Public theatre workshops, museums and design colleges carve scenery, moulds and large models from blocks of rigid foam. Handwork is slow and dusty, and no shape can be repeated. Their joint purchasing office will tender for a six-axis robotic milling arm that stands on the workshop floor beside the block and changes its own cutters.

House technicians will look after it for many years, so wearing units must be catalogue items that hand tools can change. If power fails, no axis may drop, and the arm must still know its position afterwards. Supplies to the spindle must not drag on the work. The arm arrives by forklift or crane and stands on flat concrete. It runs from an existing cabinet with six 200 V servo amplifiers. Most arms are sold bare, for handling work; a few tens a year are fitted out for milling.

The maker is a robot builder with turning, milling, grinding, gear cutting, sheet-metal and welding shops. It buys in castings, forgings, mouldings, extrusions, springs, heat treatment and catalogue drives.

| Need | Target or limit |
|---|---|
| Volume | 1,000 arms a year |
| Load at the tool flange | 165 kg |
| Reach, upright axis to wrist centre | 2,651 mm |
| Reach at 3 m above the floor | at least 1.9 m |
| Swing about the upright axis | ±180° |
| Speed, three main axes | 110°/s |
| Speed, wrist roll / bend / tool turn | 175 / 150 / 240°/s |
| Wrist travel with spindle supplies fitted, same order | ±180 / ±100 / ±180° |
| Repeatability | ±0.3 mm |
| Mass, complete | at most 2,000 kg |
| Standing area | at most 1.0 x 1.0 m |
| Protection | IP54 |
| Tool flange | ISO 9409-1-125-6-M10 |
| Spindle | 7.5 kW, 24,000 rpm, ISO 30 holders |

## Design

**A long arm on a small foot**

The load is 165 x 9.81 = 1,620 N, held 2.65 m out from a standing area of one metre. A gantry would surround the block and stiffen the cutter, but its feet would stand metres apart. I choose a jointed arm: upright axis S, shoulder L, elbow U, then roll R, bend B and tool turn T.

The shoulder lies 285 mm ahead of S. The lower arm is 1,150 mm long, and the wrist centre lies 1,225 mm forward of the elbow and 250 mm above it, which is 1,250 mm in a straight line. With the lower arm leaning 76°, the reach is 285 + 1,150 sin 76° + 1,250 = 2,651 mm.

The 3 m height settles the stand. With the shoulder 650 mm above the floor, the outstretched arm gets only 0.77 m out at that height. A 900 mm pedestal makes it 2.2 m. A taller base casting would do the same, but every bare arm would then carry it. So the pedestal is separate, welded from S235 plate and a rolled 680 x 10 mm column, which suits tens a year. Its top is faced after welding. The foot is 900 mm square and must be anchored: the parts ahead of the shoulder, with the load, come to roughly 625 kg, centred about 1.8 m out.

**Holding up the shoulder**

At full reach the shoulder carries about 9,250 N m. Unaided, that asks 9,250 / (201 x 0.84) = 55 N m of a motor that gives 35 continuously. A counterweight worth 4,350 N m, half a metre behind the axis, would weigh about 900 kg and break the mass limit.

I use a spring balancer. Two nested compression springs in a can pull on a crank pin in the arm's foot. They give 10 kN with the arm upright, where the line of pull passes within 10 mm of the axis, and 23.5 kN at 76°, on a lever of 185 mm: 4,350 N m. The drive's worst case is then about 5,250 N m, at 50° of lean. The springs reach about 750 MPa, so they must be shot-peened and preset. Each full reach starts from about 320 MPa, and how many they last has still to be calculated.

**Six drives**

A repeatability of 0.3 mm at 2.65 m is 0.0065° at S, so each axis ends in a low-backlash cycloidal reducer with its own main bearings. Motors come in two sizes, 5.5 kW and 1.6 kW, with brakes and absolute encoders. Cells in the base keep the turn counts.

| Axis | Ratio | Motor rpm at full speed | Needs, N m | Rated, N m |
|---|---|---|---|---|
| S | 192 | 3,520 | acceleration only | 4,900 |
| L | 201 | 3,685 | 5,250 | 5,900 |
| U | 185 | 3,390 | about 3,600 | 4,400 |
| R | 112 | 3,260 | about 400 | 921 |
| B | 144 | 3,610 | about 400 | 921 |
| T | 91 | 3,645 | nil if centred | 490 |

All motors stay under their 4,000 rpm. S turns roughly 2,500 kg m², so its 12,250 N m peak reaches 110°/s in about 0.4 s. The reducer joints hold by friction. Twelve M16 at about 100 kN each on a 240 mm circle carry 12 x 100 x 0.15 x 0.12 = 21.6 kN m at the L output, against a 14.7 kN m peak. The T output is tightest, at 1.33 against 1.23 kN m, and isn't shown to hold: the friction of 0.15 is a guess, so it must be measured with the sealant on, or dowels added. The main bearings' tilting moments still have to be confirmed with the reducer supplier.

**Driving the wrist from behind the elbow**

Motors at the wrist would save the long shafts. But the B and T motors weigh 21 kg together, and 1.2 m further out they add 250 N m to a shoulder with 650 to spare. So all three wrist motors stand on the back of the elbow housing. R turns the forearm through a spur pair and a hollow reducer. B and T run through it as a tube with a shaft inside, and turn the corners on mitre gears. Splined couplings let the wrist draw off forwards.

The spur gears run at 10 to 17 m/s. They are 16MnCr5, hobbed and case-hardened, and their flanks are ground outside.

**Castings and weight**

At 1,000 a year, patterns and core packages pay for the hollow links. Base and L motor base are cast iron. Turret and lower arm are ductile iron, because they take the blows of the shoulder's end stops. From the elbow outwards the castings are A356 aluminium; iron would weigh 2.7 times as much where weight costs most. The forearm tube, 144 mm outside and 114 inside near its root, sees about 2.2 kN m, or 12 MPa, so stiffness governs it. Machined faces carry about 4 mm of stock, and the cores need openings to leave by. Pilots too large for our boring heads are jig-ground.

**The spindle and its supplies**

In line with the flange, the 530 mm spindle would put its nose about 750 mm from the bend axis. Set square to it, the nose is about 390 mm away. A milled aluminium plate, two clamp rails and dowels hold it, so that a spare goes back to the same place.

The motor loom rises through the hollow S reducer into a standpipe. Its free 672 mm takes ±180°, about 270° a metre, which calls for torsion-rated wires. Sheet-steel brackets carry the loom and a separate spindle hose up the outside of the arm, with loops at shoulder and elbow. A last loop feeds the spindle.

Lip seals close the shafts, gasket or sealant the fixed faces, and a gland the standpipe. Each gear room has a grease inlet and an outlet.

**Building and servicing it**

The order is pedestal, base, S reducer, turret, L reducer and lower arm. The balancer is closed in a press and pinned with the arm upright, while a jack screw holds its preload. Elbow, forearm, wrist, spindle and looms follow. Motors and reducers sit on spigots, the spindle on dowels; they come off with hand tools and a hoist. But a motor takes its axis's only brake with it, so L and U need bolt-on locking struts, good for 5,250 and 3,600 N m, and the wrist must first be turned until its load hangs at rest. The cross shafts in the wrist draw out as cartridges, and a shim under each sets its gear mesh. The base has four seats for bolted lifting brackets.

**Against the brief**

- Volume: castings and gears suit 1,000 arms a year; the milling parts suit tens.
- Load: met by the drives with its centre at the flange, 5,250 of 5,900 N m at the shoulder; the main bearings are still to be confirmed.
- Reach: met, 2,651 mm, and 2.2 m at 3 m height, where 1.9 is asked.
- Swing: met by the axis, ±180°; a tipping stop pin acts about 1° beyond. Whether the spindle hose follows it freely is to be tested.
- Speeds: to be tested at full load. The motors turn fast enough, at most about 3,710 rpm when the wrist axes move together. But lifting 5,250 N m at 110°/s takes 12 kW from a 5.5 kW motor, which it can give only for moments.
- Wrist travel: met by the joints, ±200 / ±115 / ±200°; the hose loop is to be tested at both ends. The bend joint itself goes to 130°, but past about 115° the spindle's tail can meet the forearm, so the controller stops it there when the spindle is fitted.
- Repeatability: to be tested.
- Mass: met, about 1,760 of 2,000 kg by adding up the pieces.
- Standing area: met, 0.9 x 0.9 m of 1.0 x 1.0. The pull on the anchors in the concrete has yet to be worked out, also for a stop from full speed.
- IP54: to be tested.
- Tool flange and spindle: met, with six M10 on a 125 mm circle and a bought 7.5 kW, 24,000 rpm spindle for ISO 30 holders. Changing its own cutters stays open: the spindle releases them, but the rack isn't in the model, and the buyer must be asked who supplies it.
- Holding and position after a power cut: brakes and cells are there; to be tested.
- Service: partly met. Motors, reducers, bearings and seals are catalogue items, but the spur gears and balancer springs are our own, and pressed bearings and some mitre gears need a press. So we sell pressed parts ready-fitted to their shaft or reducer, and the balancer closed, and hand tools do. The L and U motors miss the need until their locking struts are designed. Whether our own units count as catalogue items is a question for the purchasing office.
- Delivery and supplies: delivery is missed, as the base has seats for lifting brackets, but the brackets are still to be designed. The six motors take the cabinet's 200 V, but the large ones draw 42 A each, 105 at peak, and the 12 kW lift exceeds its 5 kVA: amplifiers and supply have to be checked with the buyer. The spindle needs its own 380 V inverter and 6 bar air, which the buyer has yet to agree to. Whether its hose drags on the work is to be tested.

The shoulder buffers stop a loaded arm only from about half speed, so soft limits and brakes must do the rest. I can't leave it at that: full speed carries four times the energy, and the stops must hold a loaded arm from there. U and the wrist have soft limits alone. At the wrist an overrun can strain the hose or drive the spindle into the forearm, so whether it needs stops or switches must be settled before release. U needs limit switches that cut the power early enough for its brake to stop the forearm before it strikes the lower arm or strains the loom.

Another weak spot is unsolved: with the forearm folded right back, the elbow loom bends to a radius of 50 to 80 mm, which will shorten its life. Its loop must be lengthened or its clips moved until the bend suits the cables.

**An arm that can still overrun or sag**

Four needs are still missed. Towards their cure the model that follows has only the seats for the lifting brackets, and all four hold up its release:

- Shoulder stops: full speed brings 4 x 800 = 3,200 J. At the present force the buffers' 22 mm stroke would grow to 88 mm, or 19° of lean. That would close the balancer springs by about 60 mm more, and they have 44 left. So a damper with a shorter stroke has to be found, and the turret, the arm's lug and the L main bearings checked for its force.
- Elbow switches: the angle in which U's brake stops a loaded forearm from 110°/s has to be worked out from the brake's torque and delay, then set against the free angle at each end.
- Locking struts: 0.3 m from their axes they would carry 17.5 kN at L and 12 kN at U. The castings have no seats for them, and the pose in which they go on has to be chosen.
- Lifting brackets: without its pedestal the arm weighs about 1,280 kg, most of it high above the four seats. Its folded pose, its centre of mass and the paths of slings and forks have to be settled before the brackets can be sized.

design.py (build123d, millimetres) builds the pieces and their assembly, and ends with product, the parts list, where each made piece names the folder of its shop programs. Its other words: bodies: what moves as one, the first standing still; joins: how the copies of a body hold; joints: a tree, each at 0 in the pose drawn; stops: copies that meet at the end of a range; loops: pins that close a linkage; couples: gears, screws, belts and cables; followers: pushed along until they touch; springs: their two ends; order: each copy with the way it comes from, and how far; show: about six seconds of the product at work; stands: false if it is held, hung or bolted down; mounted: what a wall, door or bench holds; pushed: stays until it is moved on; yearly: how many are made in a year; spec: the ratings, loads, sizes and flows of such a product; drives: what moves each axis; tools: tool points with their payload; harnesses: wires and cables with their ends, holds and runs, cut to length. Part 1 of 5:

FILE: design.py
"""Six-axis milling robot: a 165 kg arm of 2651 mm reach on a welded pedestal, with a tool-changing spindle."""
import functools
import math
from typing import NamedTuple

from build123d import *


# ---------------------------------------------------------------- kinds of feature
# Each link has its own frame: x forward, y to the robot's left, z up, with the lower arm upright and the forearm level.
FRONT, BACK, LEFT, RIGHT, UP, DOWN = (1, 0, 0), (-1, 0, 0), (0, 1, 0), (0, -1, 0), (0, 0, 1), (0, 0, -1)
PITCH = {3: 0.5, 4: 0.7, 5: 0.8, 6: 1, 8: 1.25, 10: 1.5, 12: 1.75, 16: 2, 20: 2.5, 24: 3}  # ISO 261, coarse
CLEARANCE = {3: 3.4, 4: 4.5, 5: 5.5, 6: 6.6, 8: 9, 10: 11, 12: 13.5, 16: 17.5, 20: 22}  # ISO 273, medium
COUNTERBORE = {5: 10, 6: 11, 8: 15, 10: 18, 12: 20, 16: 26, 20: 40}
CAP_HEAD = {3: (5.5, 2.5), 4: (7, 3), 5: (8.5, 4), 6: (10, 5), 8: (13, 6), 10: (16, 8), 12: (18, 10), 16: (24, 14), 20: (30, 17)}  # ISO 4762: head, key
KEYWAY = {4: (2.5, 1.8, 4), 5: (3, 2.3, 5), 6: (3.5, 2.8, 6), 8: (4, 3.3, 7), 10: (5, 3.3, 8)}  # DIN 6885: depth in the shaft, depth in the hub, height
LEAD_IN = 0.5  # chamfer on seats, spigots and shaft ends
STOCK = 4  # machining allowance on castings
BACKLASH = 0.06  # off each tooth, in modules
SLIP, PILOT = 0.04, 0.02  # off a shaft that slides in; off an h6 spigot that centres a motor or a reducer in its H7 seat
TIGHT, DRIVEN, SEAT = 0.03, 0.1, 0.01  # onto a shaft that is pressed, ground or turned; grip of a bearing seat


def facing(way, *at):
    """A place whose z looks along way."""
    return Location(Plane(at, x_dir=LEFT if way[0] else FRONT, z_dir=way))


def polar(radius, angle):
    return radius * math.cos(math.radians(angle)), radius * math.sin(math.radians(angle))


def circle_of(place, diameter, angles):
    """Places on a pitch circle: at the angles given, or so many, evenly spaced astride the axes."""
    if isinstance(angles, int):
        angles = [(k + 0.5) * 360 / angles for k in range(angles)]
    return [place * Pos(*polar(diameter / 2, a)) for a in angles]


def grid_of(place, xs, ys):
    return [place * Pos(x, y) for x in xs for y in ys]


class Holes(NamedTuple):
    """Holes sunk against z from their places. thread: tapped so deep; flat: a counterbore or spot face; fit: reamed."""
    places: list
    d: float
    depth: float
    thread: float = 0
    flat: bool = False
    fit: bool = False
    pitch: float = 0


class Seat(NamedTuple):
    """A round cut that rises along z from its floor. core: the hole that is there before; fit: a finished bore with a lead-in."""
    place: Location
    d: float
    depth: float
    core: float = 0
    fit: bool = False


class Spigot(NamedTuple):
    """A round spigot that stands along z on the face which is milled round it, out to the diameter outer."""
    place: Location
    d: float
    depth: float
    outer: float


class Flat(NamedTuple):
    """A milled face, length along x, with the stock above it."""
    place: Location
    length: float
    width: float
    depth: float = STOCK


class Backface(NamedTuple):
    """The ring on the far side of a flange on which screw heads bear; z looks toward the spindle."""
    place: Location
    inner: float
    outer: float


class Screws(NamedTuple):
    """A group of screws: the places under their heads, and the thickness that they clamp."""
    size: int
    length: int
    grip: float
    places: list

    def seen_from(self, place):
        return self._replace(places=[place.inverse() * p for p in self.places])

    def clear(self, beyond=1):
        return Holes(self.places, CLEARANCE[self.size], self.grip + beyond)

    def clear_from_behind(self):
        return Holes([p * Pos(0, 0, -self.grip) * Rot(180, 0, 0) for p in self.places], CLEARANCE[self.size], self.grip + 1)

    def sunk(self, depth):
        return Holes([p * Pos(0, 0, depth) for p in self.places], COUNTERBORE[self.size], depth, flat=True)

    def tapped(self, through=0):
        pitch = PITCH[self.size]
        thread = math.ceil((through or self.length - self.grip) + 2.5 * pitch)
        return Holes([p * Pos(0, 0, -self.grip) for p in self.places], self.size, math.ceil(thread + 3 * pitch), thread, pitch=pitch)


class Round(NamedTuple):
    """A turned shape along z. Steps are (diameter, from, to); a fourth number is the diameter at the far end of a cone."""
    outside: list
    inside: list = []


class Keyseat(NamedTuple):
    """A DIN 6885 A key on the +x side of a shaft, with its middle at z."""
    shaft: float
    width: int
    length: float
    z: float

    def place(self):
        return Location(Plane((self.shaft / 2 - KEYWAY[self.width][0], 0, self.z), x_dir=UP, z_dir=FRONT))


class Spur(NamedTuple):
    """A spur gear: its blank, the span of its teeth, and the width of its key.

    The teeth run at 10 to 17 m/s, so their flanks are ground to ISO 1328 grade 5 after hardening.
    """
    module: float
    teeth: int
    z0: float
    z1: float
    bore: float
    key: int = 0
    hub: float = 0

    def blank(self):
        hub = [(self.hub, 0, self.z0)] if self.hub else []
        return Round([*hub, (self.module * (self.teeth + 2), self.z0, self.z1)], [(self.bore, 0, self.z1)])


class Spline(NamedTuple):
    """A flank-fit involute spline. It has the 20 degree teeth of the gear hob, not the 30 degrees of ISO 4156"""
    module: float
    teeth: int

    def major(self):
        return self.module * (self.teeth + 2)

    def bore(self):
        return self.module * (self.teeth - 1)

    def flank(self, hub=False):
        """(radius, half angle) from root to tip of a tooth of the shaft, or of the broach, which is wider by the play."""
        return flank(self.module, self.teeth, -PILOT, 0.6, 1.2) if hub else flank(self.module, self.teeth, 0)


class Coil(NamedTuple):
    """A compression spring: its bar, outside diameter, active coils, free length and hand; where it stands, and how long it is there."""
    wire: float
    outside: float
    coils: float
    free: float
    hand: str
    seat: float
    fitted: float


class Strip(NamedTuple):
    """A bent sheet bracket. Legs are (flat length, from y, to y[, from y and to y at the far end]); a positive bend folds up."""
    thickness: float
    legs: list
    bends: list

    def radius(self):
        return 1.5 * self.thickness

    def leg(self, number):
        place = Location()
        for (length, *_), angle in zip(self.legs[:number], self.bends):
            centre = self.radius() + self.thickness if angle > 0 else -self.radius()
            place = place * Pos(length, 0, centre) * Rot(0, -angle, 0) * Pos(0, 0, -centre)
        return place

    def top(self, number, x, y, turn=0):
        return self.leg(number) * Pos(x, y, self.thickness) * Rot(0, 0, turn)

    def under(self, number, x, y, turn=0):
        return self.leg(number) * Pos(x, y, 0) * Rot(180, 0, turn)


class Motor(NamedTuple):
    """An AC servomotor with brake and absolute encoder: its face on z = 0, its shaft toward -z."""
    square: float
    flange: float
    spigot: float
    circle: float
    screw: int
    stator: float
    brake: tuple
    encoder: tuple
    shoulder: float
    tip: float
    key: Keyseat
    end_screw: int
    plug: int

    def screws(self, place):
        return circle_of(place * Pos(0, 0, self.flange), self.circle, 4)

    def power(self):
        return facing(UP, self.square / 12, -(self.square + self.plug + 17) / 2, self.stator - 6)

    def signal(self):
        return Rot(0, 0, -30) * facing(RIGHT, 0, -self.encoder[0] / 2 - 16, self.encoder[1] - 26)


class Bulkhead(NamedTuple):
    """A heavy-duty bulkhead housing: length and width of its flange, of its screw pattern and of its cut-out."""
    place: Location
    flange: tuple
    pitch: tuple
    window: tuple
    screw: int

    def screws(self):
        return Screws(self.screw, 8, 4, grid_of(self.place * Pos(0, 0, 4), *((-p / 2, p / 2) for p in self.pitch)))


def meshed(driver, teeth, follower, its_teeth, bevel=False):
    """The follower's place, turned about its axis until its teeth lie in the driver's gaps."""
    def contact(here, there):
        p = (here.inverse() * there * Pos(0, 0, 1 if bevel else 0)).position
        return math.degrees(math.atan2(p.Y, p.X))
    phase = 0.5 - contact(driver, follower) * teeth / 360
    return follower * Rot(0, 0, (contact(follower, driver) - phase * 360 / its_teeth) % (360 / its_teeth))


# ---------------------------------------------------------------- axes
PEDESTAL_HEIGHT = 900
SHOULDER_X, SHOULDER_Z = 285, 650
ARM_LENGTH, ELBOW_RISE, FOREARM_LENGTH, HAND_LENGTH = 1150, 250, 1225, 225
POSE = {"S": 5, "L": -56, "U": -44, "R": 0, "B": 15, "T": 0}
# U runs from -142.5 to +230 against the horizon, which it reaches with L at +76 and at -60.
# Beyond 115 degrees of B the spindle can meet the forearm, as T stands; the controller keeps it out of that zone
RANGE = {"S": (-180, 180), "L": (-60, 76), "U": (-142.5 + 76, 230 - 60), "R": (-200, 200), "B": (-130, 130), "T": (-200, 200)}

FOOT = Pos(0, 0, PEDESTAL_HEIGHT) * Rot(0, 0, -90)
TURRET = FOOT * Rot(0, 0, POSE["S"])
ARM = TURRET * Pos(SHOULDER_X, 0, SHOULDER_Z) * Rot(0, POSE["L"], 0)
ELBOW = ARM * Pos(0, 0, ARM_LENGTH) * Rot(0, -POSE["U"], 0)
FOREARM = ELBOW * Pos(0, 0, ELBOW_RISE) * Rot(POSE["R"], 0, 0)
WRIST = FOREARM * Pos(FOREARM_LENGTH, 0, 0)
HAND = WRIST * Rot(0, -POSE["B"], 0)
TOOL = HAND * Pos(HAND_LENGTH, 0, 0) * Rot(POSE["T"], 0, 0)

# ---------------------------------------------------------------- motors
LARGE_MOTOR = Motor(180, 18, 114.3, 200, 12, 140, (146, 185), (112, 235), 10, 70, Keyseat(35, 10, 40, -46), 10, 40)  # 180 frame, 114.3 spigot
SMALL_MOTOR = Motor(130, 12, 110, 145, 8, 125, (112, 165), (92, 205), 8, 39, Keyseat(22, 6, 24, -24), 6, 23)  # 130 frame, 110 spigot

# ---------------------------------------------------------------- pedestal
PLATE = 30
TOP_PLATE, TOP_CORNER, TOP_HOLE, TOP_STOCK = 830, 40, 400, 5  # the top is faced after welding
FOOT_PLATE, FOOT_HOLE = 900, 500
ANCHOR_HOLE, ANCHORS = 45, (400, 260)  # for M24 floor anchors with plate washers
COLUMN_D, COLUMN_WALL, COLUMN_HEIGHT = 680, 10, PEDESTAL_HEIGHT - 2 * PLATE
GUSSET, GUSSET_THICKNESS, GUSSET_ANGLES = [(0, 0), (200, 0), (132, COLUMN_HEIGHT), (0, COLUMN_HEIGHT)], 15, (45, 135, 225, 315)

# ---------------------------------------------------------------- base and S axis
BASE_FLANGE, BASE_TOP, BASE_FLOOR, BOX_BACK = 40, 150, 110, -400
BASE_HALF, BASE_WAIST, BASE_HOLES = 378, 352, (335, 275)
BASE_SIDE = [(BASE_HALF - 28, -BASE_HALF, 8), (BASE_HALF, 28 - BASE_HALF, 8), (BASE_HALF, -235, 40), (BASE_WAIST, -170, 80), (BASE_WAIST, 170, 80), (BASE_HALF, 235, 40)]
BASE_DRUM = [(0, 10), (275, 10), (275, BASE_FLANGE), (255, BASE_FLANGE, 14), (251, BASE_TOP + STOCK), (0, BASE_TOP + STOCK)]
BASE_WELL = [(0, BASE_FLOOR + STOCK), (88, BASE_FLOOR + STOCK), (92, BASE_FLOOR - 2, 4), (198, BASE_FLOOR - 2, 8), (202, BASE_TOP + 10), (0, BASE_TOP + 10)]
BASE_ROOM = [(0, -10), (234, -10), (230, 94, 20), (49, 94, 14), (49, BASE_TOP), (0, BASE_TOP)]
BASE_BOX = [(-190, -STOCK), (190, -STOCK), (186, 126, 14), (-186, 126, 14)]
BASE_BOX_ROOM = [(-166, 18, 10), (166, 18, 10), (166, 106, 10), (-166, 106, 10)]
BASE_TUNNEL = [(-90, 18, 10), (90, 18, 10), (90, 88, 10), (-90, 88, 10)]
SOLE_COVER, SOLE_RECESS = (508, 3), 10  # it shuts the loom into the base, so that the arm stands on any flat floor
SOLE_AT = facing(DOWN, 0, 0, SOLE_RECESS)
SOLE_SCREWS = Screws(6, 16, SOLE_COVER[1], circle_of(SOLE_AT * Pos(0, 0, SOLE_COVER[1]), 490, 6))
# The arm is to be lifted by shipping brackets with fork pockets and crane eyes, which are still to be designed. They bolt to four seats with two M20 each and come off once it stands
LIFT_SEATS, LIFT_SEAT = [Rot(0, 0, a) * Pos(356, 0, BASE_FLANGE + 1) * Rot(0, 0, 90) for a in GUSSET_ANGLES], (100, 40)
LIFT_SCREWS = Screws(20, BASE_FLANGE, 0, [p for seat in LIFT_SEATS for p in grid_of(seat, (-30, 30), (0,))])
DATUM_PADS, DATUM_PAD = (-235, -85), (70, 395)
BASE_DOWEL, BASE_DOWEL_ANGLE = (16, 50), 60
BASE_DOWELS = circle_of(Pos(), 660, (BASE_DOWEL_ANGLE, BASE_DOWEL_ANGLE + 180))
S_GAUGE = Pos(0, -307, 256)  # on top of the zeroing post
# The S stop is a pin that the turret's dog tips over in a V, so that it stops the turret one degree beyond 180 either way
STOP_AT, STOP_LEAN, STOP_FORK, STOP_DOWEL = Pos(-384, 0, 170), 23, (42, 22), (16, 80)  # the fork: gap, cheek
STOP_PIN, STOP_SLEEVE, STOP_SLEEVE_Z = Round([(40, -22, 184)]), (39, 56, 50), 134
STOP_TOWER = [(-52, 120), (52, 120), (92, 250, 30), (92, 278, 8), (-92, 278, 8), (-92, 250, 30)]
STOP_GUSSET = [(-182, 112), (182, 112), (92, 278, 8), (-92, 278, 8)]
STOP_PIVOT = STOP_AT * facing(BACK, -STOP_FORK[0] / 2 - STOP_FORK[1], 0, 0)
S_CASE_TOP, S_OUTPUT, DECK = 188, 250, 352
S_MOTOR_ANGLE = 120
S_WHEEL, S_PINION = Spur(3, 80, 0, 26, 110), Spur(3, 20, 46, 76, 35, 10, 50)
S_CENTRES = S_WHEEL.module * (S_WHEEL.teeth + S_PINION.teeth) / 2
S_MOTOR_AT = Rot(0, 0, S_MOTOR_ANGLE) * Pos(S_CENTRES, 0, DECK + 2)
S_CASE = Round([(410 - PILOT, 128, BASE_TOP), (482, BASE_TOP, S_CASE_TOP), (410, S_CASE_TOP, 232)], [(370, 128, 165), (330, 165, 195), (370, 195, 232)])
S_CARRIER = Round([(369.8, 122, 164.9), (329.8, 164.9, 195.1), (369.8, 195.1, 234), (396 - PILOT, 234, S_OUTPUT)], [(150, 122, S_OUTPUT)])
S_WHEEL_Z = S_OUTPUT + 18
S_INPUT = Round([(149.9, 130, S_WHEEL_Z), (110 - PILOT, S_WHEEL_Z, S_WHEEL_Z + 6)], [(104, 130, S_WHEEL_Z + 6)])
CABLE_TUBE = Round([(100 + DRIVEN, 0, 10), (101.6, 10, 208), (100, 208, 225), (100, 225, 230, 96)], [(91.6, 0, 230)])
TUBE_PILOT = 158  # the recess in the base that centres the flange, and with it the track of the turret's seal
TUBE_FLANGE = Round([(TUBE_PILOT - SLIP, 0, 5), (TUBE_PILOT - 2, 5, 10)], [(100, 0, 10)])
CABLE_TUBE_AT, S_WHEEL_AT = Pos(0, 0, BASE_FLOOR), Pos(0, 0, S_WHEEL_Z)
S_SEAL, S_SEAL_AT = (100, 120, 12), facing(DOWN, 0, 0, DECK - 16)  # DIN 3760
# The loom rises on the S axis through a standpipe, which gives it the length to twist; the gland on top holds it and closes the turret
GLAND_THREAD, GLAND_PITCH = 50, 1.5  # EN 60423
STANDPIPE_SEAT, STANDPIPE_MOUTH, STANDPIPE_FOOT, STANDPIPE_TOP = 55, DECK - 9, DECK + 24, 550
STANDPIPE = Round([(STANDPIPE_SEAT + 2 * TIGHT, STANDPIPE_MOUTH, STANDPIPE_FOOT), (57, STANDPIPE_FOOT, STANDPIPE_TOP)],
                  [(52, STANDPIPE_MOUTH, STANDPIPE_MOUTH + 12, 48), (48, STANDPIPE_MOUTH + 12, STANDPIPE_TOP - 18),  # flared, so that no edge meets the loom
                   (48, STANDPIPE_TOP - 18, STANDPIPE_TOP - 14, GLAND_THREAD - GLAND_PITCH), (GLAND_THREAD, STANDPIPE_TOP - 14, STANDPIPE_TOP)])
TRUNK_GLAND_AT = Pos(0, 0, STANDPIPE_TOP)
BASE_BOLTS = Screws(20, 65, BASE_FLANGE - 1, [Rot(0, 0, a) * Pos(BASE_HOLES[0], s * BASE_HOLES[1], BASE_FLANGE - 1) for a in (0, 90, 180, 270) for s in (-1, 1)])
S_CASE_SCREWS = Screws(12, 60, S_CASE_TOP - BASE_TOP, circle_of(Pos(0, 0, S_CASE_TOP), 456, 24))
S_OUTPUT_SCREWS = Screws(16, 130, DECK - 1 - S_OUTPUT, circle_of(Pos(0, 0, DECK - 1), 348, [g + a for g in (56, 176, 296) for a in (-16.5, -5.5, 5.5, 16.5)]))
S_WHEEL_SCREWS = Screws(8, 40, S_WHEEL.z1, circle_of(S_WHEEL_AT * Pos(0, 0, S_WHEEL.z1), 130, 6))
TUBE_SCREWS = Screws(6, 20, 10, circle_of(CABLE_TUBE_AT * Pos(0, 0, 10), 126, 4))

# connector plate and battery board
PANEL, GASKET, GASKET_SQUEEZED, BOX_FACE = (370, 122, 4), 2, 1.6, facing(BACK, BOX_BACK, 0, 62)
PANEL_AT = BOX_FACE * Pos(0, 0, GASKET_SQUEEZED)
PANEL_SCREWS = Screws(6, 16, PANEL[2] + GASKET_SQUEEZED, [p for xs, ys in (((-176, 176), (-40, 0, 40)), ((-64, 64), (-53, 53))) for p in grid_of(PANEL_AT * Pos(0, 0, PANEL[2]), xs, ys)])
POWER_SOCKET = Bulkhead(Pos(-84, 0, PANEL[2]), (165, 90), (148, 70), (120, 82), 6)  # size 48 B
SIGNAL_SOCKET = Bulkhead(Pos(40, 0, PANEL[2]) * Rot(0, 0, 90), (93, 43), (83, 32), (66, 36), 4)  # size 10 B
EARTH_SCREW, NUT_HEIGHT, LUG = Screws(6, 20, PANEL[2], [Pos(8, 30, PANEL[2])]), 5.2, 1
LOCK_WASHER = (6.4, 11, 0.7)  # DIN 6798 A, drawn without its teeth
EARTH_WASHERS = [EARTH_SCREW.places[0] * facing(DOWN, 0, 0, -PANEL[2] - z) for z in (0, LOCK_WASHER[2] + NUT_HEIGHT + LUG)]
EARTH_NUTS = [p * Pos(0, 0, LOCK_WASHER[2]) for p in EARTH_WASHERS]
HATCH_AT, HATCH, HATCH_WINDOW = Pos(122, 0, PANEL[2] + GASKET_SQUEEZED), (90, 108, PANEL[2]), (64, 88)
HATCH_SCREWS = Screws(4, 10, HATCH[2] + GASKET_SQUEEZED, grid_of(HATCH_AT * Pos(0, 0, HATCH[2]), (-38.5, 38.5), (-34, 34)))
BOARD, STANDOFF = (60, 84, 1.6), 12
BOARD_AT = HATCH_AT * Pos(0, 0, -STANDOFF) * Rot(180, 0, 0)
BOARD_HOLES = grid_of(Pos(), (-25, 25), (-37, 37))
CELL_ROWS, HOLDER_RIVETS = (23, 4.5), ((-23.2, 6), (23.2, -6))  # two AA holders
BOARD_SCREWS = Screws(3, 6, BOARD[2], [BOARD_AT * p * Pos(0, 0, BOARD[2]) for p in BOARD_HOLES])
STANDOFF_SCREWS = Screws(3, 8, PANEL[2], [BOARD_AT * p * Pos(0, 0, -STANDOFF - PANEL[2]) * Rot(180, 0, 0) for p in BOARD_HOLES])

# ---------------------------------------------------------------- turret and L axis
L_AXIS = facing(LEFT, SHOULDER_X, 0, SHOULDER_Z)  # along it, z is the turret's y
L_OUTPUT, L_SEAT, L_COVER, L_MOTOR_Y = -90, 8, 45, 100
TURRET_DISC = [(0, S_OUTPUT - STOCK), (194, S_OUTPUT - STOCK), (194, 236), (210, 236, 3), (211, 206, 3), (224, 206, 3), (216, 322, 10), (266, 322, 10), (282, 298, 10), (350, 298, 4), (350, 322, 4), (288, 322, 8), (282, DECK, 8), (0, DECK)]
TURRET_ROOM = [(0, 230), (160, 230), (160, 322, 10), (55, 322, 5), (55, DECK - 9, 4), (23, DECK - 9), (23, STANDPIPE_FOOT), (0, STANDPIPE_FOOT)]
TURRET_BOSS = [(0, DECK - 9), (54, DECK - 9), (54, DECK), (44, DECK, 8), (42, STANDPIPE_FOOT, 4), (0, STANDPIPE_FOOT)]
TURRET_WEB_ROOM = [(160, DECK, 14), (240, DECK, 10), (240, 280), (306, 280), (320, 396, 30), (400, 478), (160, 560)]
TURRET_RING = [(0, L_OUTPUT + 2), (205, L_OUTPUT + 2, 3), (207, 5, 8), (255, 5, 4), (255, L_COVER + STOCK), (0, L_COVER + STOCK)]
TURRET_BORE = [(0, -100), (163, -100), (163, -8), (156, -4), (156, L_SEAT + STOCK), (193, L_SEAT + STOCK), (193, 60), (0, 60)]
TURRET_WEB = [(105, 310), (335, 310), (345, 385, 70), (440, 480), (400, 600), (140, 600), (135, 420, 90)]
TURRET_STOP = [(300, 470), (335, 385, 30), (470, 470, 20), (520, 500, 12), (545, 585, 8), (492, 640), (430, 620)]
TURRET_LUG = [(315, 860), (372, 860), (370, 950, 6), (317, 950, 6)]
TURRET_HORN = [(97, 661), (-4.5, 716, 6), (-22, 686, 20), (20, 600, 80), (148, 486), (148, 560)]  # the backward stop of L
L_GAUGE = (58, 280)  # from the L axis, with the lower arm upright
TURRET_DOG_TRACK, TURRET_DOG_SPAN = [(270, 310), (352, 310, 3), (352, 348, 4), (270, 348)], (-28, 95)
TURRET_DOG = [(340, -25), (396, -25, 5), (396, 25, 5), (340, 25)]
TRACK_SLOT, TRACK_SLOT_SPAN = [(342, 317, 3), (360, 317), (360, 327), (342, 327, 3)], (21, 32)
TRACK_BOLTS = Screws(20, 30, 0, circle_of(Pos(0, 0, 348), 644, (-24, 12, 48, 84)))  # they blank the holes for further dogs, which narrow the range of S
L_CASE = Round([(320 - PILOT, -80, L_SEAT), (376, L_SEAT, 32), (310, 32, 44)], [(284, -80, -35), (250, -35, 5), (284, 5, 44)])
L_CARRIER = Round([(120 - PILOT, L_OUTPUT - 6, L_OUTPUT), (283.8, L_OUTPUT, -35.1), (249.8, -35.1, 5.1), (283.8, 5.1, 46)], [(56, -40, 46)])
MAIN_INPUT = Round([(34, -110, -85), (55.8, -85, -LARGE_MOTOR.shoulder)], [(11, -110, -LARGE_MOTOR.tip - 1), (35, -LARGE_MOTOR.tip - 1, -LARGE_MOTOR.shoulder)])
INPUT_SCREW = Screws(10, 55, 40, [facing(DOWN, 0, 0, -110)])
LARGE_WASHER, SMALL_WASHER = (10.5, 45, 4), (6.4, 30, 3)  # shaft end washers
COVER_SPIGOT = (398, 10)  # centres the motor base in the turret
MOTOR_BASE = [(53, 80), (150, 80, 12), (172, 54, 6), (189, 54, 3), (190, 31), (203, 31), (204, L_COVER - STOCK), (255, L_COVER - STOCK), (254, 63, 4), (212, 63, 10),
              (172, L_MOTOR_Y - 3, 16), (132, L_MOTOR_Y - 3, 3), (128, L_MOTOR_Y + STOCK), (53, L_MOTOR_Y + STOCK)]
MOTOR_BASE_RIB, RIB_ANGLE = [(0, -60), (114, -120), (232, 0, 24), (114, 120), (0, 60)], 15  # it runs out forward, under the motor
L_MOTOR_AT = L_AXIS * Pos(0, 0, L_MOTOR_Y) * Rot(0, 0, 180)
L_CASE_SCREWS = Screws(12, 45, 32 - L_SEAT, circle_of(L_AXIS * Pos(0, 0, 32), 352, 16))
COVER_SCREWS = Screws(12, 40, 16, circle_of(L_AXIS * Pos(0, 0, L_COVER + 16), 470, 24))
COVER_DOWEL = L_AXIS * Rot(0, 0, 30) * Pos(212, 0, L_COVER)

# ---------------------------------------------------------------- balancer
BALANCER_Y, TRUNNION, CRANK = -200, (-260, 625), (-185, -15)
TURRET_CRADLE = [(-372, 692, 10), (-372, 520, 70), (-255, 405, 90), (-150, 365, 40), (-135, 310), (30, 310), (20, 380, 60), (-28, 500, 120), (-28, 692, 10), (-64, 692, 6), (-64, 455, 95), (-336, 455, 130), (-336, 692, 6)]
CRADLE_WINDOW = [(-160, 420, 8), (-112, 396, 30), (-104, 368, 12), (-26, 368, 14), (-58, 462, 10), (-104, 420, 60)]
CRADLE_RIBS = [(-136, -108, 440), (-82, -54, 476)]  # from y, to y, height at the cradle
CRADLE_RIB_TOE = -70
CRADLE_KNEE, CRADLE_KNEES = [(208, 228), (224, 228), (280, 266, 20), (330, 300), (330, 312), (270, 330), (208, 330)], (178, 193, 208)  # ribs under the deck
CRADLE_FOOT = [(-322, 316), (-322, 340, 8), (-312, 400), (-208, 400), (-194, DECK + 6, 8), (-194, 330)]
CRADLE_PADS = [(630, 680), (552, 578)]  # on the front of the outer cheek
CRADLE_WIDTH, CRADLE_HALF = 110, 172
CRANK_IN_TURRET = (TURRET.inverse() * ARM * Pos(CRANK[0], 0, CRANK[1])).position
ROD_REACH = math.hypot(CRANK_IN_TURRET.X - TRUNNION[0], CRANK_IN_TURRET.Z - TRUNNION[1])
CAN = TURRET * Pos(TRUNNION[0], BALANCER_Y, TRUNNION[1]) * Rot(0, 90 - math.degrees(math.asin((CRANK_IN_TURRET.Z - TRUNNION[1]) / ROD_REACH)), 0)  # z along the rod
EYE = CAN * Pos(0, 0, ROD_REACH)
CAN_D, CAN_SEAT, CAN_NOSE, CAN_BORE, CAN_BACK, CAN_FRONT, CAN_RING_WIDTH = 229, 225, 224, 204, -240, 245, 70
# The can is turned and honed. The trunnion ring is shrunk on against the shoulder that the springs pull toward it, so that no weld warps the bore
CAN_TUBE = Round([(CAN_D, CAN_BACK, -CAN_RING_WIDTH / 2), (CAN_SEAT + DRIVEN, -CAN_RING_WIDTH / 2, CAN_RING_WIDTH / 2), (CAN_NOSE, CAN_RING_WIDTH / 2, CAN_FRONT)], [(CAN_BORE, CAN_BACK, CAN_FRONT)])
SPRING_GUIDES, SPRING_STEP = (148, 106), 10  # stepped spigots on head and piston centre each spring; the inner one stands on the step
CAN_HEAD = Round([(SPRING_GUIDES[1], CAN_FRONT - 30, CAN_FRONT - 5 - SPRING_STEP), (SPRING_GUIDES[0], CAN_FRONT - 5 - SPRING_STEP, CAN_FRONT - 5), (CAN_BORE - 0.2, CAN_FRONT - 5, CAN_FRONT),
                  (CAN_NOSE, CAN_FRONT, CAN_FRONT + 14), (80, CAN_FRONT + 14, CAN_FRONT + 20)], [(44, CAN_FRONT - 30, CAN_FRONT + 20)])
CAN_CAP = 10
CAP_AT = Pos(0, 0, CAN_BACK - CAN_CAP)
CAN_VENT = CAP_AT * facing(DOWN, 0, 0, 0)
BREATHER = Round([(10, -8, 0), (14, 0, 5), (11, 5, 14, 9)], [(5, -8, 5)])  # sintered bronze, M10 x 1
RING_HALF, TRUNNION_PLAY = 132, 0.3  # the ring's two milled faces; end play a side between a bush's flange and its pin's shoulder
CAN_RING = [(s * x, s * y, r) for s in (1, -1) for x, y, r in ((-39, -RING_HALF - STOCK, 6), (39, -RING_HALF - STOCK, 6), (130, -70, 100), (130, 70, 100))]
TRUNNION_BUSH, BUSH_FLANGE = (40, 44, 16), (53, 2)  # ISO 3547, flanged
TRUNNION_SHOULDER = RING_HALF + BUSH_FLANGE[1] + TRUNNION_PLAY - CRADLE_HALF
TRUNNION_PIN = Round([(40 - SLIP, -53, TRUNNION_SHOULDER), (50 - SLIP, TRUNNION_SHOULDER, 0), (96, 0, 12)])
TRUNNIONS = [facing(way, TRUNNION[0], BALANCER_Y + way[1] * CRADLE_HALF, TRUNNION[1]) for way in (RIGHT, LEFT)]
TRUNNION_SCREWS = Screws(8, 25, 12, [p for t in TRUNNIONS for p in circle_of(t * Pos(0, 0, 12), 74, 4)])
TRUNNION_PIN_HOLES = TRUNNION_SCREWS._replace(places=TRUNNION_SCREWS.places[:4]).seen_from(TRUNNIONS[0]).clear()
ROD_BUSH, EYE_BUSH = (40, 44, 40), (50, 55, 50)  # ISO 3547
EYE_NECK, EYE_WIDTH, PISTON_Z = 84, 60, -560
EYE_OUTLINE = [(44, 44, 43), (-30, 44, 40), (-55, 25, 20), (-EYE_NECK, 25, 2), (-EYE_NECK, -25, 2), (-55, -25, 20), (-30, -44, 40), (44, -44, 43)]
ROD_THREAD = (24, 32, 6)  # size, length, relief
ROD = Round([(40 - SLIP, PISTON_Z, -EYE_NECK), (21, -EYE_NECK, ROD_THREAD[2] - EYE_NECK), (24, ROD_THREAD[2] - EYE_NECK, ROD_THREAD[1] - EYE_NECK)])
PISTON_BACK, PISTON_FACE = PISTON_Z - 34, PISTON_Z - 14
PISTON = Round([(CAN_BORE - 1, PISTON_BACK, PISTON_FACE), (SPRING_GUIDES[0], PISTON_FACE, PISTON_FACE + SPRING_STEP), (SPRING_GUIDES[1], PISTON_FACE + SPRING_STEP, PISTON_Z + 20)],
               [(34, PISTON_BACK, PISTON_FACE), (22, PISTON_FACE, PISTON_Z), (40, PISTON_Z, PISTON_Z + 20)])
GUIDE_RING, GUIDE_RING_Z = (CAN_BORE - 5, CAN_BORE - 0.2, 9.6), PISTON_BACK + 5
PISTON_SCREW = Screws(20, 50, PISTON_Z - PISTON_FACE, [facing(DOWN, 0, 0, PISTON_FACE)])
CAP_SCREWS = Screws(6, 25, CAN_CAP, circle_of(CAN_VENT, (CAN_D + CAN_BORE) / 2, 8))
SPRING_SEAT = ROD_REACH + PISTON_FACE
SPRING_LENGTH = CAN_FRONT - 5 - SPRING_SEAT
# The springs give 52 + 29 N/mm and 23.5 kN at L = 76, 44 short of solid. A full reach takes them from 320 to 750 MPa: their ends are ground square, and they are shot-peened and preset.
# They are wound to opposite hands, and stand 5 clear of each other and of the bore
OUTER_SPRING = Coil(22, 194, 9, 585, "right", SPRING_SEAT, SPRING_LENGTH)
INNER_SPRING = Coil(16, 140, 12, 545, "left", SPRING_SEAT + SPRING_STEP, SPRING_LENGTH - 2 * SPRING_STEP)
CRANK_AT = facing(RIGHT, CRANK[0], -278, CRANK[1])
CRANK_PIN, PIN_CAP = Round([(50 - PILOT, -143, 0)]), (120, 12)  # the pin lies 46 in the outer cheek of the fork and 33 in the inner
CRANK_BORE = [Seat(CRANK_AT * facing(DOWN, 0, 0, -108), 49.4, 80, 40), Seat(CRANK_AT * Pos(0, 0, -144), 50, 144, 40, True)]  # roughed from both sides, bored in line from one
PIN_SCREWS = Screws(8, 20, 4, grid_of(CRANK_AT * Pos(0, 0, 4), (-13, 13), (0,)))  # they keep the pin from turning, and the cap pulls it out
CRANK_SCREWS = Screws(6, 16, 5, circle_of(CRANK_AT * Pos(0, 0, 5), 92, 6))

# ---------------------------------------------------------------- lower arm
ARM_OUT, ARM_WALL, FOOT_R, FOOT_FLOOR, HEAD_R, HEAD_OUT, U_OUTPUT = -320, 14, 205, -128, 132, -328, -215
ARM_SIDE = [(FOOT_R, -FOOT_R, FOOT_R), (FOOT_R, 270, 700), (124, 740, 2000), (92, ARM_LENGTH), (-100, ARM_LENGTH), (-68, 620, 3000), (-80, 240, 260), (-FOOT_R, 66, FOOT_R), (-FOOT_R, -FOOT_R, FOOT_R)]
ARM_FACE = [(ARM_OUT, -230), (L_OUTPUT - 6, -230), (L_OUTPUT - 6, 420, 1500), (-152, 860, 300), (U_OUTPUT - 6, 985, 120), (U_OUTPUT - 6, ARM_LENGTH + 10), (ARM_OUT, ARM_LENGTH + 10)]
ARM_EDGE = (26, 36)  # radius of the outer and of the inner edges
ARM_ROOM = [(90, -140, 190, -111), (215, -88, 190, -111), (340, -62, 177, -111), (470, -58, 156, -118), (600, -55, 133, -134), (730, -61, 114, -151), (860, -68, 100, -175), (990, -76, 90, -238)]  # z, back, front, inner side
ARM_POCKET = [(0, FOOT_FLOOR), (178, FOOT_FLOOR, 22), (182, ARM_OUT + 30, 14), (0, ARM_OUT + 30)]
ARM_SCOOP, SCOOP_ANGLE = [(8, -340), (16, -168, 70), (300, -160), (300, -340)], -38
SCOOP_RIM = [(-176, -345), (-170, -150, 110), (184, -150, 150), (196, -345)]
ARM_BOSS = [(0, ARM_OUT - 2), (66, ARM_OUT - 2, 5), (68, ARM_OUT + 34, 5), (0, ARM_OUT + 34)]
STAY_AT = facing(RIGHT, 0, ARM_OUT + 12, 0)  # the stay ties the outer wall of the foot to its flange
STAY = Round([(80 + DRIVEN, -208, -178), (80 + DRIVEN, -178, -176, 80.6), (80.6, -176, 0), (89, 0, 6)])
ARM_WINDOW, ARM_OVAL, ARM_PORT = ((-34, 112), 196, 84, 26), ((30, 568), 125, 62, 90), (25, 760, 50)
NOTCH_X, NOTCH_Y, NOTCH_Z = 25, -195, 850  # corner of the relief in the arm's front inner edge, under the elbow
ARM_CRANK = [(-40, 150), (-150, 110, 60), (CRANK[0] - 66, 28, 70), (CRANK[0] - 66, -62, 66), (-140, -125, 60), (-40, -150)]
ARM_FORK = [(-300, 190), (-150, 110, 60), (-115, -30, 50), (-112, -300), (-300, -300)]  # the slot in which the rod swings
ARM_LUG, LUG_FACE = [(-30, 217, 6), (-16, 217, 6), (124, 297, 4), (144, 264, 6), (165, 276, 6), (150, 330, 10), (-30, 345, 10)], -34
ARM_LUG_ROOM = [(-2, 254, 10), (80, 301, 6), (74, 318, 6), (-2, 322, 10)]
# A buffer on each face of the lug meets the turret at L = +77 and -61.5. It gives 22, or 5 degrees, and takes about 800 J; its screws lie beside it, 36 under its face
BUFFER, BUFFER_PLATE, BUFFER_EAR = (60, 45, 44), 6, 28
BUFFERS = [Location(Plane((x, -60, z), x_dir=ear, z_dir=out)) for x, z, ear, out in ((68, 265, (7, 0, 4), (4, 0, -7)), (-30, 254, UP, BACK))]
BUFFER_SCREWS = Screws(8, 20, BUFFER_PLATE, [p for b in BUFFERS for p in grid_of(b * Pos(0, 0, BUFFER_PLATE), (48,), (-11, 11))])
ARM_HEAD = [(0, U_OUTPUT + STOCK), (HEAD_R, U_OUTPUT + STOCK), (HEAD_R - 2, HEAD_OUT, 8), (80, HEAD_OUT, 4), (77, U_OUTPUT - 26, 12), (0, U_OUTPUT - 26)]
ARM_PADS = [(20, 320, 150), (20, 760, 250)]  # x, z, length
L_OUTPUT_SCREWS = Screws(16, 60, 36, circle_of(facing(RIGHT, 0, L_OUTPUT - 36, 0), 240, [g + 13 * (k - 2.5) for g in (107, -73) for k in range(6)]))
U_OUTPUT_SCREWS = Screws(16, 120, 96, circle_of(facing(RIGHT, 0, U_OUTPUT - 96, ARM_LENGTH), 200, 12))

# ---------------------------------------------------------------- elbow housing, U and R axes
U_AXIS, R_AXIS = facing(LEFT, 0, 0, 0), facing(FRONT, 0, 0, ELBOW_RISE)
U_SEAT, U_MOTOR_Y, GEAR_FACE, R_SEAT, R_OUTPUT, MOTOR_PLATE = -166, -78, 125, 345, 388, 20
U_CASE = Round([(268, -206, -190), (330, -190, U_SEAT), (276 - PILOT, U_SEAT, -106)], [(244, -206, -170), (216, -170, -140), (244, -140, -106)])
U_CARRIER = Round([(100 - PILOT, U_OUTPUT - 6, U_OUTPUT), (243.8, U_OUTPUT, -170.1), (215.8, -170.1, -139.9), (243.8, -139.9, -104)], [(56, -206, -104)])
ELBOW_BARREL = [(0, U_SEAT - STOCK), (168, U_SEAT - STOCK), (166, -125, 10), (158, U_MOTOR_Y - 4, 16), (118, U_MOTOR_Y - 4, 3), (115, U_MOTOR_Y + STOCK), (0, U_MOTOR_Y + STOCK)]
ELBOW_BARREL_ROOM = [(0, -180), (134, -180), (134, -152), (141, -148), (141, -100, 3), (53, -100), (53, -60), (0, -60)]
ELBOW_CASE = [(GEAR_FACE + 6, 134, 370, 58), (230, 128, 372, 78), (R_SEAT - 6, 122, 374, 118)]  # x, half width, top, radius of the shoulders
ELBOW_CASE_FLOOR, ELBOW_ROOM = 104, [(GEAR_FACE + 26, 114, 354, 48), (230, 110, 356, 62), (R_SEAT - 30, 107, 357, 94)]
ELBOW_APRON, APRON_HALF = [(137, 150), (342, 150), (312, 42, 6), (222, -118, 100), (137, -118)], 112
ELBOW_APRON_ROOM = [(157, 96, 8), (312, 96, 8), (299, 46, 8), (213, -102, 70), (157, -102, 8)]
ELBOW_APRON_WINDOW = (-20, 60, -60, 56, 38)  # the core's way out through the back wall
ELBOW_LEDGE, LEDGE_SPAN = [(308, 42), (326, 46, 3), (340, 130), (320, 130)], (-64, 104)  # the step under the nose
ELBOW_BUTTRESS, ELBOW_BUTTRESS_PLAN = [(60, 118), (300, 118), (296, 40, 30), (215, -100, 80), (60, -140)], [(50, -160), (175, -160, 40), (310, -112), (310, -100), (50, -100)]
ELBOW_KNEE = [(10, 120), (140, 96), (140, 222), (110, 222, 20)]
ELBOW_RIB = [(290, 125), (338, 125), (314, 42, 30), (276, -28, 6), (256, -20, 6)]
ELBOW_WEB = [(0, -150), (70, -150, 80), (230, -40, 60), (260, 150), (150, 215), (110, 215, 30), (0, 150)]
WHEEL_ROOM = [(0, 110), (52, 110), (52, 138), (60, 143), (60, 200), (88, 200), (88, 360), (0, 360)]  # only the T wheel passes its mouth
WRIST_GEAR_CENTRES = 85
WRIST_MOTOR_ANGLE = {"T": 37, "B": 143, "R": 270}
WRIST_MOTOR_TURN = {"T": 90, "B": 0, "R": 90}  # where the sockets look
GEAR_PLANE = {"T": 128, "B": 148, "R": 168}
WHEELS = {"T": Spur(2, 45, 0, 16, 15, 5), "B": Spur(2, 50, 10, 26, 38, 6, 52), "R": Spur(2, 55, 0, 16, 72, 6)}  # the B wheel is pressed flush with its tube, hub forward
PINIONS = {"T": Spur(2, 40, 14, 32, 22, 6, 40), "B": Spur(2, 35, 34, 52, 22, 6, 40), "R": Spur(2, 30, 54, 72, 22, 6, 40)}
PLATE_AT = R_AXIS * Pos(0, 0, GEAR_FACE - MOTOR_PLATE)
PLATE_DOWELS = grid_of(R_AXIS * Pos(0, 0, GEAR_FACE), (0,), (108, -136))
PLATE_OUTLINE = [(-135, 120, 14), (-135, -22, 14), (-67, -22, 10), (-67, -152, 14), (67, -152, 14), (67, -22, 10), (135, -22, 14), (135, 120, 14)]
ELBOW_PAD = [(-131, 117, 56), (-131, -20, 50), (-57, -20, 10), (-57, -145, 12), (57, -145, 12), (57, -20, 10), (131, -20, 50), (131, 117, 56)]
WRIST_MOTOR_AT = {k: PLATE_AT * Pos(*polar(WRIST_GEAR_CENTRES, a)) * Rot(180, 0, WRIST_MOTOR_TURN[k]) for k, a in WRIST_MOTOR_ANGLE.items()}
U_MOTOR_AT = U_AXIS * Pos(0, 0, U_MOTOR_Y) * Rot(0, 0, -90)
R_CASE = Round([(184 - PILOT, 256, R_SEAT), (244, R_SEAT, 372)], [(156, 256, 295), (136, 295, 335), (156, 335, 372)])
R_CARRIER = Round([(155.8, 254, 294.9), (135.8, 294.9, 335.1), (155.8, 335.1, 373), (90 - PILOT, 373, 378)], [(66, 254, 370), (46, 370, 378)])
ROLL_FLANGE = Round([(232, 373, R_OUTPUT), (116 - 2 * SLIP, R_OUTPUT, R_OUTPUT + 6)], [(90, 373, R_OUTPUT + 6)])
ROLL_FLANGE_SCREWS = Screws(8, 20, 6, circle_of(facing(FRONT, 379, 0, 0), 136, 16))
# In the R reducer's input lie, from the back: room for the B wheel's hub, a lip seal, a circlip and the B tube's bearing, well clear of the R wheel's press seat
TUBE_SEAL, TUBE_SEAL_X, TUBE_BEARING_X, TUBE_SHOULDER = (40, 55, 7), 196, 205, 212  # DIN 3760
TUBE_CIRCLIP = (46.6, 55, 2)  # DIN 472, 52
R_INPUT = Round([(WHEELS["R"].bore + TIGHT, GEAR_PLANE["R"], GEAR_PLANE["R"] + 16), (78, GEAR_PLANE["R"] + 16, 226), (65.9, 226, 369.9)],
                [(57, GEAR_PLANE["R"], 188), (TUBE_SEAL[1], 188, TUBE_SEAL_X), (52 - SEAT / 2, TUBE_SEAL_X, TUBE_SHOULDER), (48, TUBE_SHOULDER, 369.9)])  # the two fits take 0.013 of the C3 bearing's 0.015 to 0.033
R_INPUT_KEY = Keyseat(WHEELS["R"].bore, 6, 14, GEAR_PLANE["R"] + 8)
U_CASE_SCREWS = Screws(12, 45, 24, circle_of(facing(RIGHT, 0, U_SEAT - 24, 0), 306, 16))
R_CASE_SCREWS = Screws(8, 35, 18, circle_of(R_AXIS * Pos(0, 0, R_SEAT + 18), 216, 12))
PLATE_SCREWS = Screws(6, 25, 13, [PLATE_AT * Pos(x, y, MOTOR_PLATE - 13) * Rot(180, 0, 0) for x, y in [(s * x, y) for s in (-1, 1) for x, y in ((40, 108), (98, -7), (66, -12), (36, -137))]])
MAIN_MOTOR_SCREWS = {k: Screws(12, 35, LARGE_MOTOR.flange, LARGE_MOTOR.screws(p)) for k, p in (("S", S_MOTOR_AT), ("L", L_MOTOR_AT), ("U", U_MOTOR_AT))}
WRIST_MOTOR_SCREWS = Screws(8, 25, SMALL_MOTOR.flange, [p for k in "RBT" for p in SMALL_MOTOR.screws(WRIST_MOTOR_AT[k])])

# ---------------------------------------------------------------- forearm and its shafts
ALONG_X, NECK = facing(FRONT, 0, 0, 0), facing(BACK, 0, 0, 0)  # along NECK, z runs back from the wrist centre
NECK_LENGTH = 220
FOREARM_END = FOREARM_LENGTH - NECK_LENGTH
FOREARM_SKIN = [(0, R_OUTPUT - 5), (120, R_OUTPUT - 3), (120, 406, 4), (72, 407, 14), (69, 868, 40), (88, 905, 20), (90, FOREARM_END + 3), (0, FOREARM_END + 5)]
FOREARM_ROOM = [(0, 330), (54, 330), (54, 410), (57, 430), (57, 880, 30), (74, 914, 20), (74, 972, 12), (46, 974, 6), (46, FOREARM_END + 60), (0, FOREARM_END + 60)]
FOREARM_LUG = [(-64, 80), (0, 80), (0, 120), (-64, 120, 8)]
FOREARM_PILOTS = [(facing(DOWN, 0, 0, R_OUTPUT), 240, 116, 8), (Pos(0, 0, FOREARM_END), 180, 100, 16)]  # face, its diameter, bore, depth
FOREARM_SCREWS = Screws(10, 30, 16, circle_of(ALONG_X * Pos(0, 0, R_OUTPUT + 16), 200, 16))
WRIST_SCREWS = Screws(10, 35, 17, circle_of(ALONG_X * Pos(0, 0, 17 - NECK_LENGTH), 150, [s * a for s in (-1, 1) for a in (25, 75, 105, 155)]))
# The shafts
B_SPLINE, T_SPLINE = Spline(1, 36), Spline(0.5, 22)

# Lip seals on hardened, ground tracks close the ring between the two shafts at both ends, so that the forearm stays dry.
SHAFT_SEAL, STUB_SEAL, STUB_SEAL_Z = (25, 32, 5), (15, 21, 3), 251
B_HUB_END, SHAFT_SEAL_X = GEAR_PLANE["B"] + WHEELS["B"].z1, GEAR_PLANE["B"] + 6
B_TUBE = Round([(38 + TIGHT, GEAR_PLANE["B"], B_HUB_END), (40 - SLIP, B_HUB_END, TUBE_BEARING_X), (40 + SEAT, TUBE_BEARING_X, TUBE_SHOULDER), (42, TUBE_SHOULDER, 922), (33, 922, 934), (B_SPLINE.major(), 934, 958)],
               [(SHAFT_SEAL[1], GEAR_PLANE["B"], SHAFT_SEAL_X), (28, SHAFT_SEAL_X, 958)])
B_TUBE_KEY = Keyseat(38, 6, 14, 165)  # smaller than a solid shaft's, to leave a wall under it, as on the R reducer's input; the press fit alone carries the peak
T_SHAFT = Round([(12 + SEAT, GEAR_FACE - 5, GEAR_FACE), (15 + TIGHT, GEAR_FACE, 144), (25 - SLIP, 144, 160), (25, 160, 902), (25, 902, 909, 12), (9.5, 909, 916),
                 (T_SPLINE.major(), 916, 932)])  # whirls at 4700 rpm, runs at 3240
T_SHAFT_KEY = Keyseat(15, 5, 12, 136)
# The mitres on the stubs and on the T reducer are gauged to their mounting distance on the bench, shimmed, and pressed on once. Each mesh is then set from its other gear, with hand tools:
# by the shim under a cartridge's flange, or by the one behind the B reducer's mitre, which slides on and is held by an end screw.
SHIM, LARGE_SHIM, SMALL_SHIM, GEAR_SHIM = 0.5, (28, 40), (12, 18), (15, 21)  # DIN 988
LARGE_MITRE, SMALL_MITRE = (28, 10, 28, 8, 44, 32, 64), (18, 8, 12, 4, 26, 14, 30)  # teeth, face, bore, key, hub, front and back from the apex
LARGE_MITRE_KEY, SMALL_MITRE_KEY = Keyseat(28, 8, 18, 54.5), Keyseat(12, 4, 12, 22)
LARGE_SHOULDER, SMALL_SHOULDER = LARGE_MITRE[-1] + SHIM, SMALL_MITRE[-1] + SHIM
NECK_SEAL, NECK_TRACK = (40, 62, 7), (210, 230)  # DIN 3760; it comes off over the spline, with its retainer. Its track is hardened, and the neck bearing slides clear over it
B_STUB = Round([(28 - SLIP, 32, 46), (28 + TIGHT, 46, LARGE_SHOULDER), (38, LARGE_SHOULDER, 108), (40 + SEAT, 108, 120), (46, 120, 195), (40 + SEAT, 195, NECK_TRACK[0]),
                (40 - SLIP, *NECK_TRACK), (33, NECK_TRACK[1], 242), (B_SPLINE.major(), 242, 262), (B_SPLINE.major(), 262, 266, 32)],
               [(20 - 2 * SEAT, 32, 44), (16, 44, STUB_SEAL_Z), (STUB_SEAL[1], STUB_SEAL_Z, 256), (24 - SEAT, 256, 266)])  # the mitre grips only behind the needle cup
T_STUB = Round([(12 + TIGHT, 14, SMALL_SHOULDER), (14 - SEAT / 2, SMALL_SHOULDER, 46), (14, 46, 49, 15), (15, 49, 246), (15 - SLIP, 246, 256), (12 + SEAT, 256, 267), (9.5, 267, 274),
                (T_SPLINE.major(), 274, 289), (T_SPLINE.major(), 289, 292, 9)])  # the needles run on 14 h5; with its circlip out, the stub is pressed back out of its mitre
CIRCLIP, CIRCLIP_Z = (19.6, 25.2, 1.2), 262  # DIN 472, 24: it takes the T mitre's thrust from the stub's ball bearing
# The couplings are bonded to the long shafts. The stubs find them through funnels, with 1 of end float, and draw out with the wrist; the teeth are packed with molybdenum paste.
B_COUPLING = Round([(52, 922, 990)], [(B_SPLINE.bore(), 922, 983), (B_SPLINE.bore(), 983, 990, 46)])
T_COUPLING = Round([(22, 915, 955)], [(T_SPLINE.bore(), 915, 951), (T_SPLINE.bore(), 951, 955, 18)])
RETAINER = Round([(68 - SLIP, 210, NECK_LENGTH), (100 - SLIP, NECK_LENGTH, 228)], [(60, 210, 213), (46, 213, 220), (62, 220, 228)])
RETAINER_SCREWS = Screws(5, 16, 8, circle_of(NECK * Pos(0, 0, 228), 84, 4))
BEARINGS = {"6002": (15, 32, 9), "6008": (40, 68, 15), "6801": (12, 21, 5), "6808": (40, 52, 7), "6901": (12, 24, 6), "6908": (40, 62, 12), "6910": (50, 72, 12)}  # ISO 15
NEEDLE_BEARING = (14.03, 20, 12)  # HK1412, with the circle under its needles as it is in an N6 seat
MITRE_MODULE = 2

# ---------------------------------------------------------------- wrist
B_AXIS = facing(RIGHT, 0, 0, 0)  # along it, z runs to the right
BARREL_R, BARREL_HALF, CHEEK_IN, B_SEAT, DRUM_R, DRUM_OUT, GEAR_FLOOR, CHEEK_OUT, T_SEAT = 66, 55, 57, 100, 108, 124, 80, 114, 172
WRIST_NECK = [(0, 50, 42, 16), (-175, 50, 42, 24), (-193, 53, 47, 36), (-206, 60, 60, 56)]  # x, half width, half height, corner radius
NECK_ROOM = [(0, 0), (31.5, 0), (31.5, 105), (28, 107), (28, NECK_LENGTH + 10), (0, NECK_LENGTH + 10)]
B_GAUGE_X = -76
YOKE_BRIDGE = [(69, -12, 4), (130, -84, 20), (T_SEAT - 8, -84, 6), (T_SEAT - 8, 84, 6), (130, 84, 20), (69, 12, 4)]
YOKE_DRUM = [(-DRUM_R, -DRUM_R, DRUM_R), (22, -DRUM_R, DRUM_R), (158, -52, 20), (158, 52, 20), (22, DRUM_R, DRUM_R), (-DRUM_R, DRUM_R, DRUM_R)]
YOKE_CHEEK = [(-94, -114, 92), (170, -58, 70), (170, 58, 70), (-94, 114, 92)]
YOKE_BOSSES = circle_of(ALONG_X, 156, (45, 135, 165, 195, 225, 315))
DRUM_PAD, DRUM_PAD_ANGLE = [(90, -24), (DRUM_R + 4, -24, 3), (DRUM_R + 4, 24, 3), (90, 24)], 245
CHEEK_SEAL = (50, 72, 8)  # DIN 3760 AS: outside the cheek bearing, with a dust lip; it runs on the first cartridge
CHEEK_BEARING_Y = BARREL_HALF - CHEEK_SEAL[2] - BEARINGS["6910"][2] - LEAD_IN
CROSS_GEAR, CROSS_GEAR_Z = Spur(2, 50, 6, 20, 15, 5, 30), 86 + SHIM
CROSS_GEAR_HOLES = Holes(circle_of(Pos(0, 0, CROSS_GEAR.z1), 64, range(40, 360, 90)), 13, 15)  # the way to the cartridge's screws
CROSS_CENTRES = CROSS_GEAR.module * CROSS_GEAR.teeth
CROSS_AXES = [facing(LEFT, x, 0, 0) for x in (0, CROSS_CENTRES)]
# A cartridge slides into the yoke, the seal and the cheek bearing, and two jacking screws draw it
CROSS_SPACER, CROSS_FLOAT = Round([(20, 42, 77)], [(15.1, 42, 77)]), 0.05  # the spacer is longer than the cartridge's web by the float
CARTRIDGE = Round([(48, 33, 35, 50 - PILOT), (50 - PILOT, 35, GEAR_FLOOR + SHIM), (76, GEAR_FLOOR + SHIM, 86)], [(32 + SEAT, 33, 42), (28, 42, 77 - CROSS_FLOAT), (32 + SEAT, 77 - CROSS_FLOAT, 86)])
CARTRIDGE_SHIM = (50.5, 76, SHIM)
# A cross gear slides onto its key. The lock nut clamps it, both inner rings and the spacer against the shaft's collar, so that no force of assembly passes through the balls
GEAR_NUT, GEAR_NUT_PITCH, GEAR_NUT_Z = (15, 25, 5), 1, CROSS_GEAR_Z + CROSS_GEAR.z1  # DIN 981 KM2
NUT_RELIEF = (13.4, GEAR_NUT_Z - 2.5, GEAR_NUT_Z - 0.5)
CROSS_SHAFT = Round([(12 + TIGHT, 14, SMALL_MITRE[-1]), (19, SMALL_MITRE[-1], 33), (15 + SEAT, 33, 86), (15 - PILOT, 86, 112.5)])
CROSS_SHAFT_KEYS = [SMALL_MITRE_KEY, Keyseat(15, 5, 16, 95)]
B_CASE = Round([(152 - PILOT, 60, B_SEAT), (188, B_SEAT, 114), (146, 114, 136)], [(128, 60, 80), (118, 80, 98), (128, 98, 132), (25.1, 132, 136)])
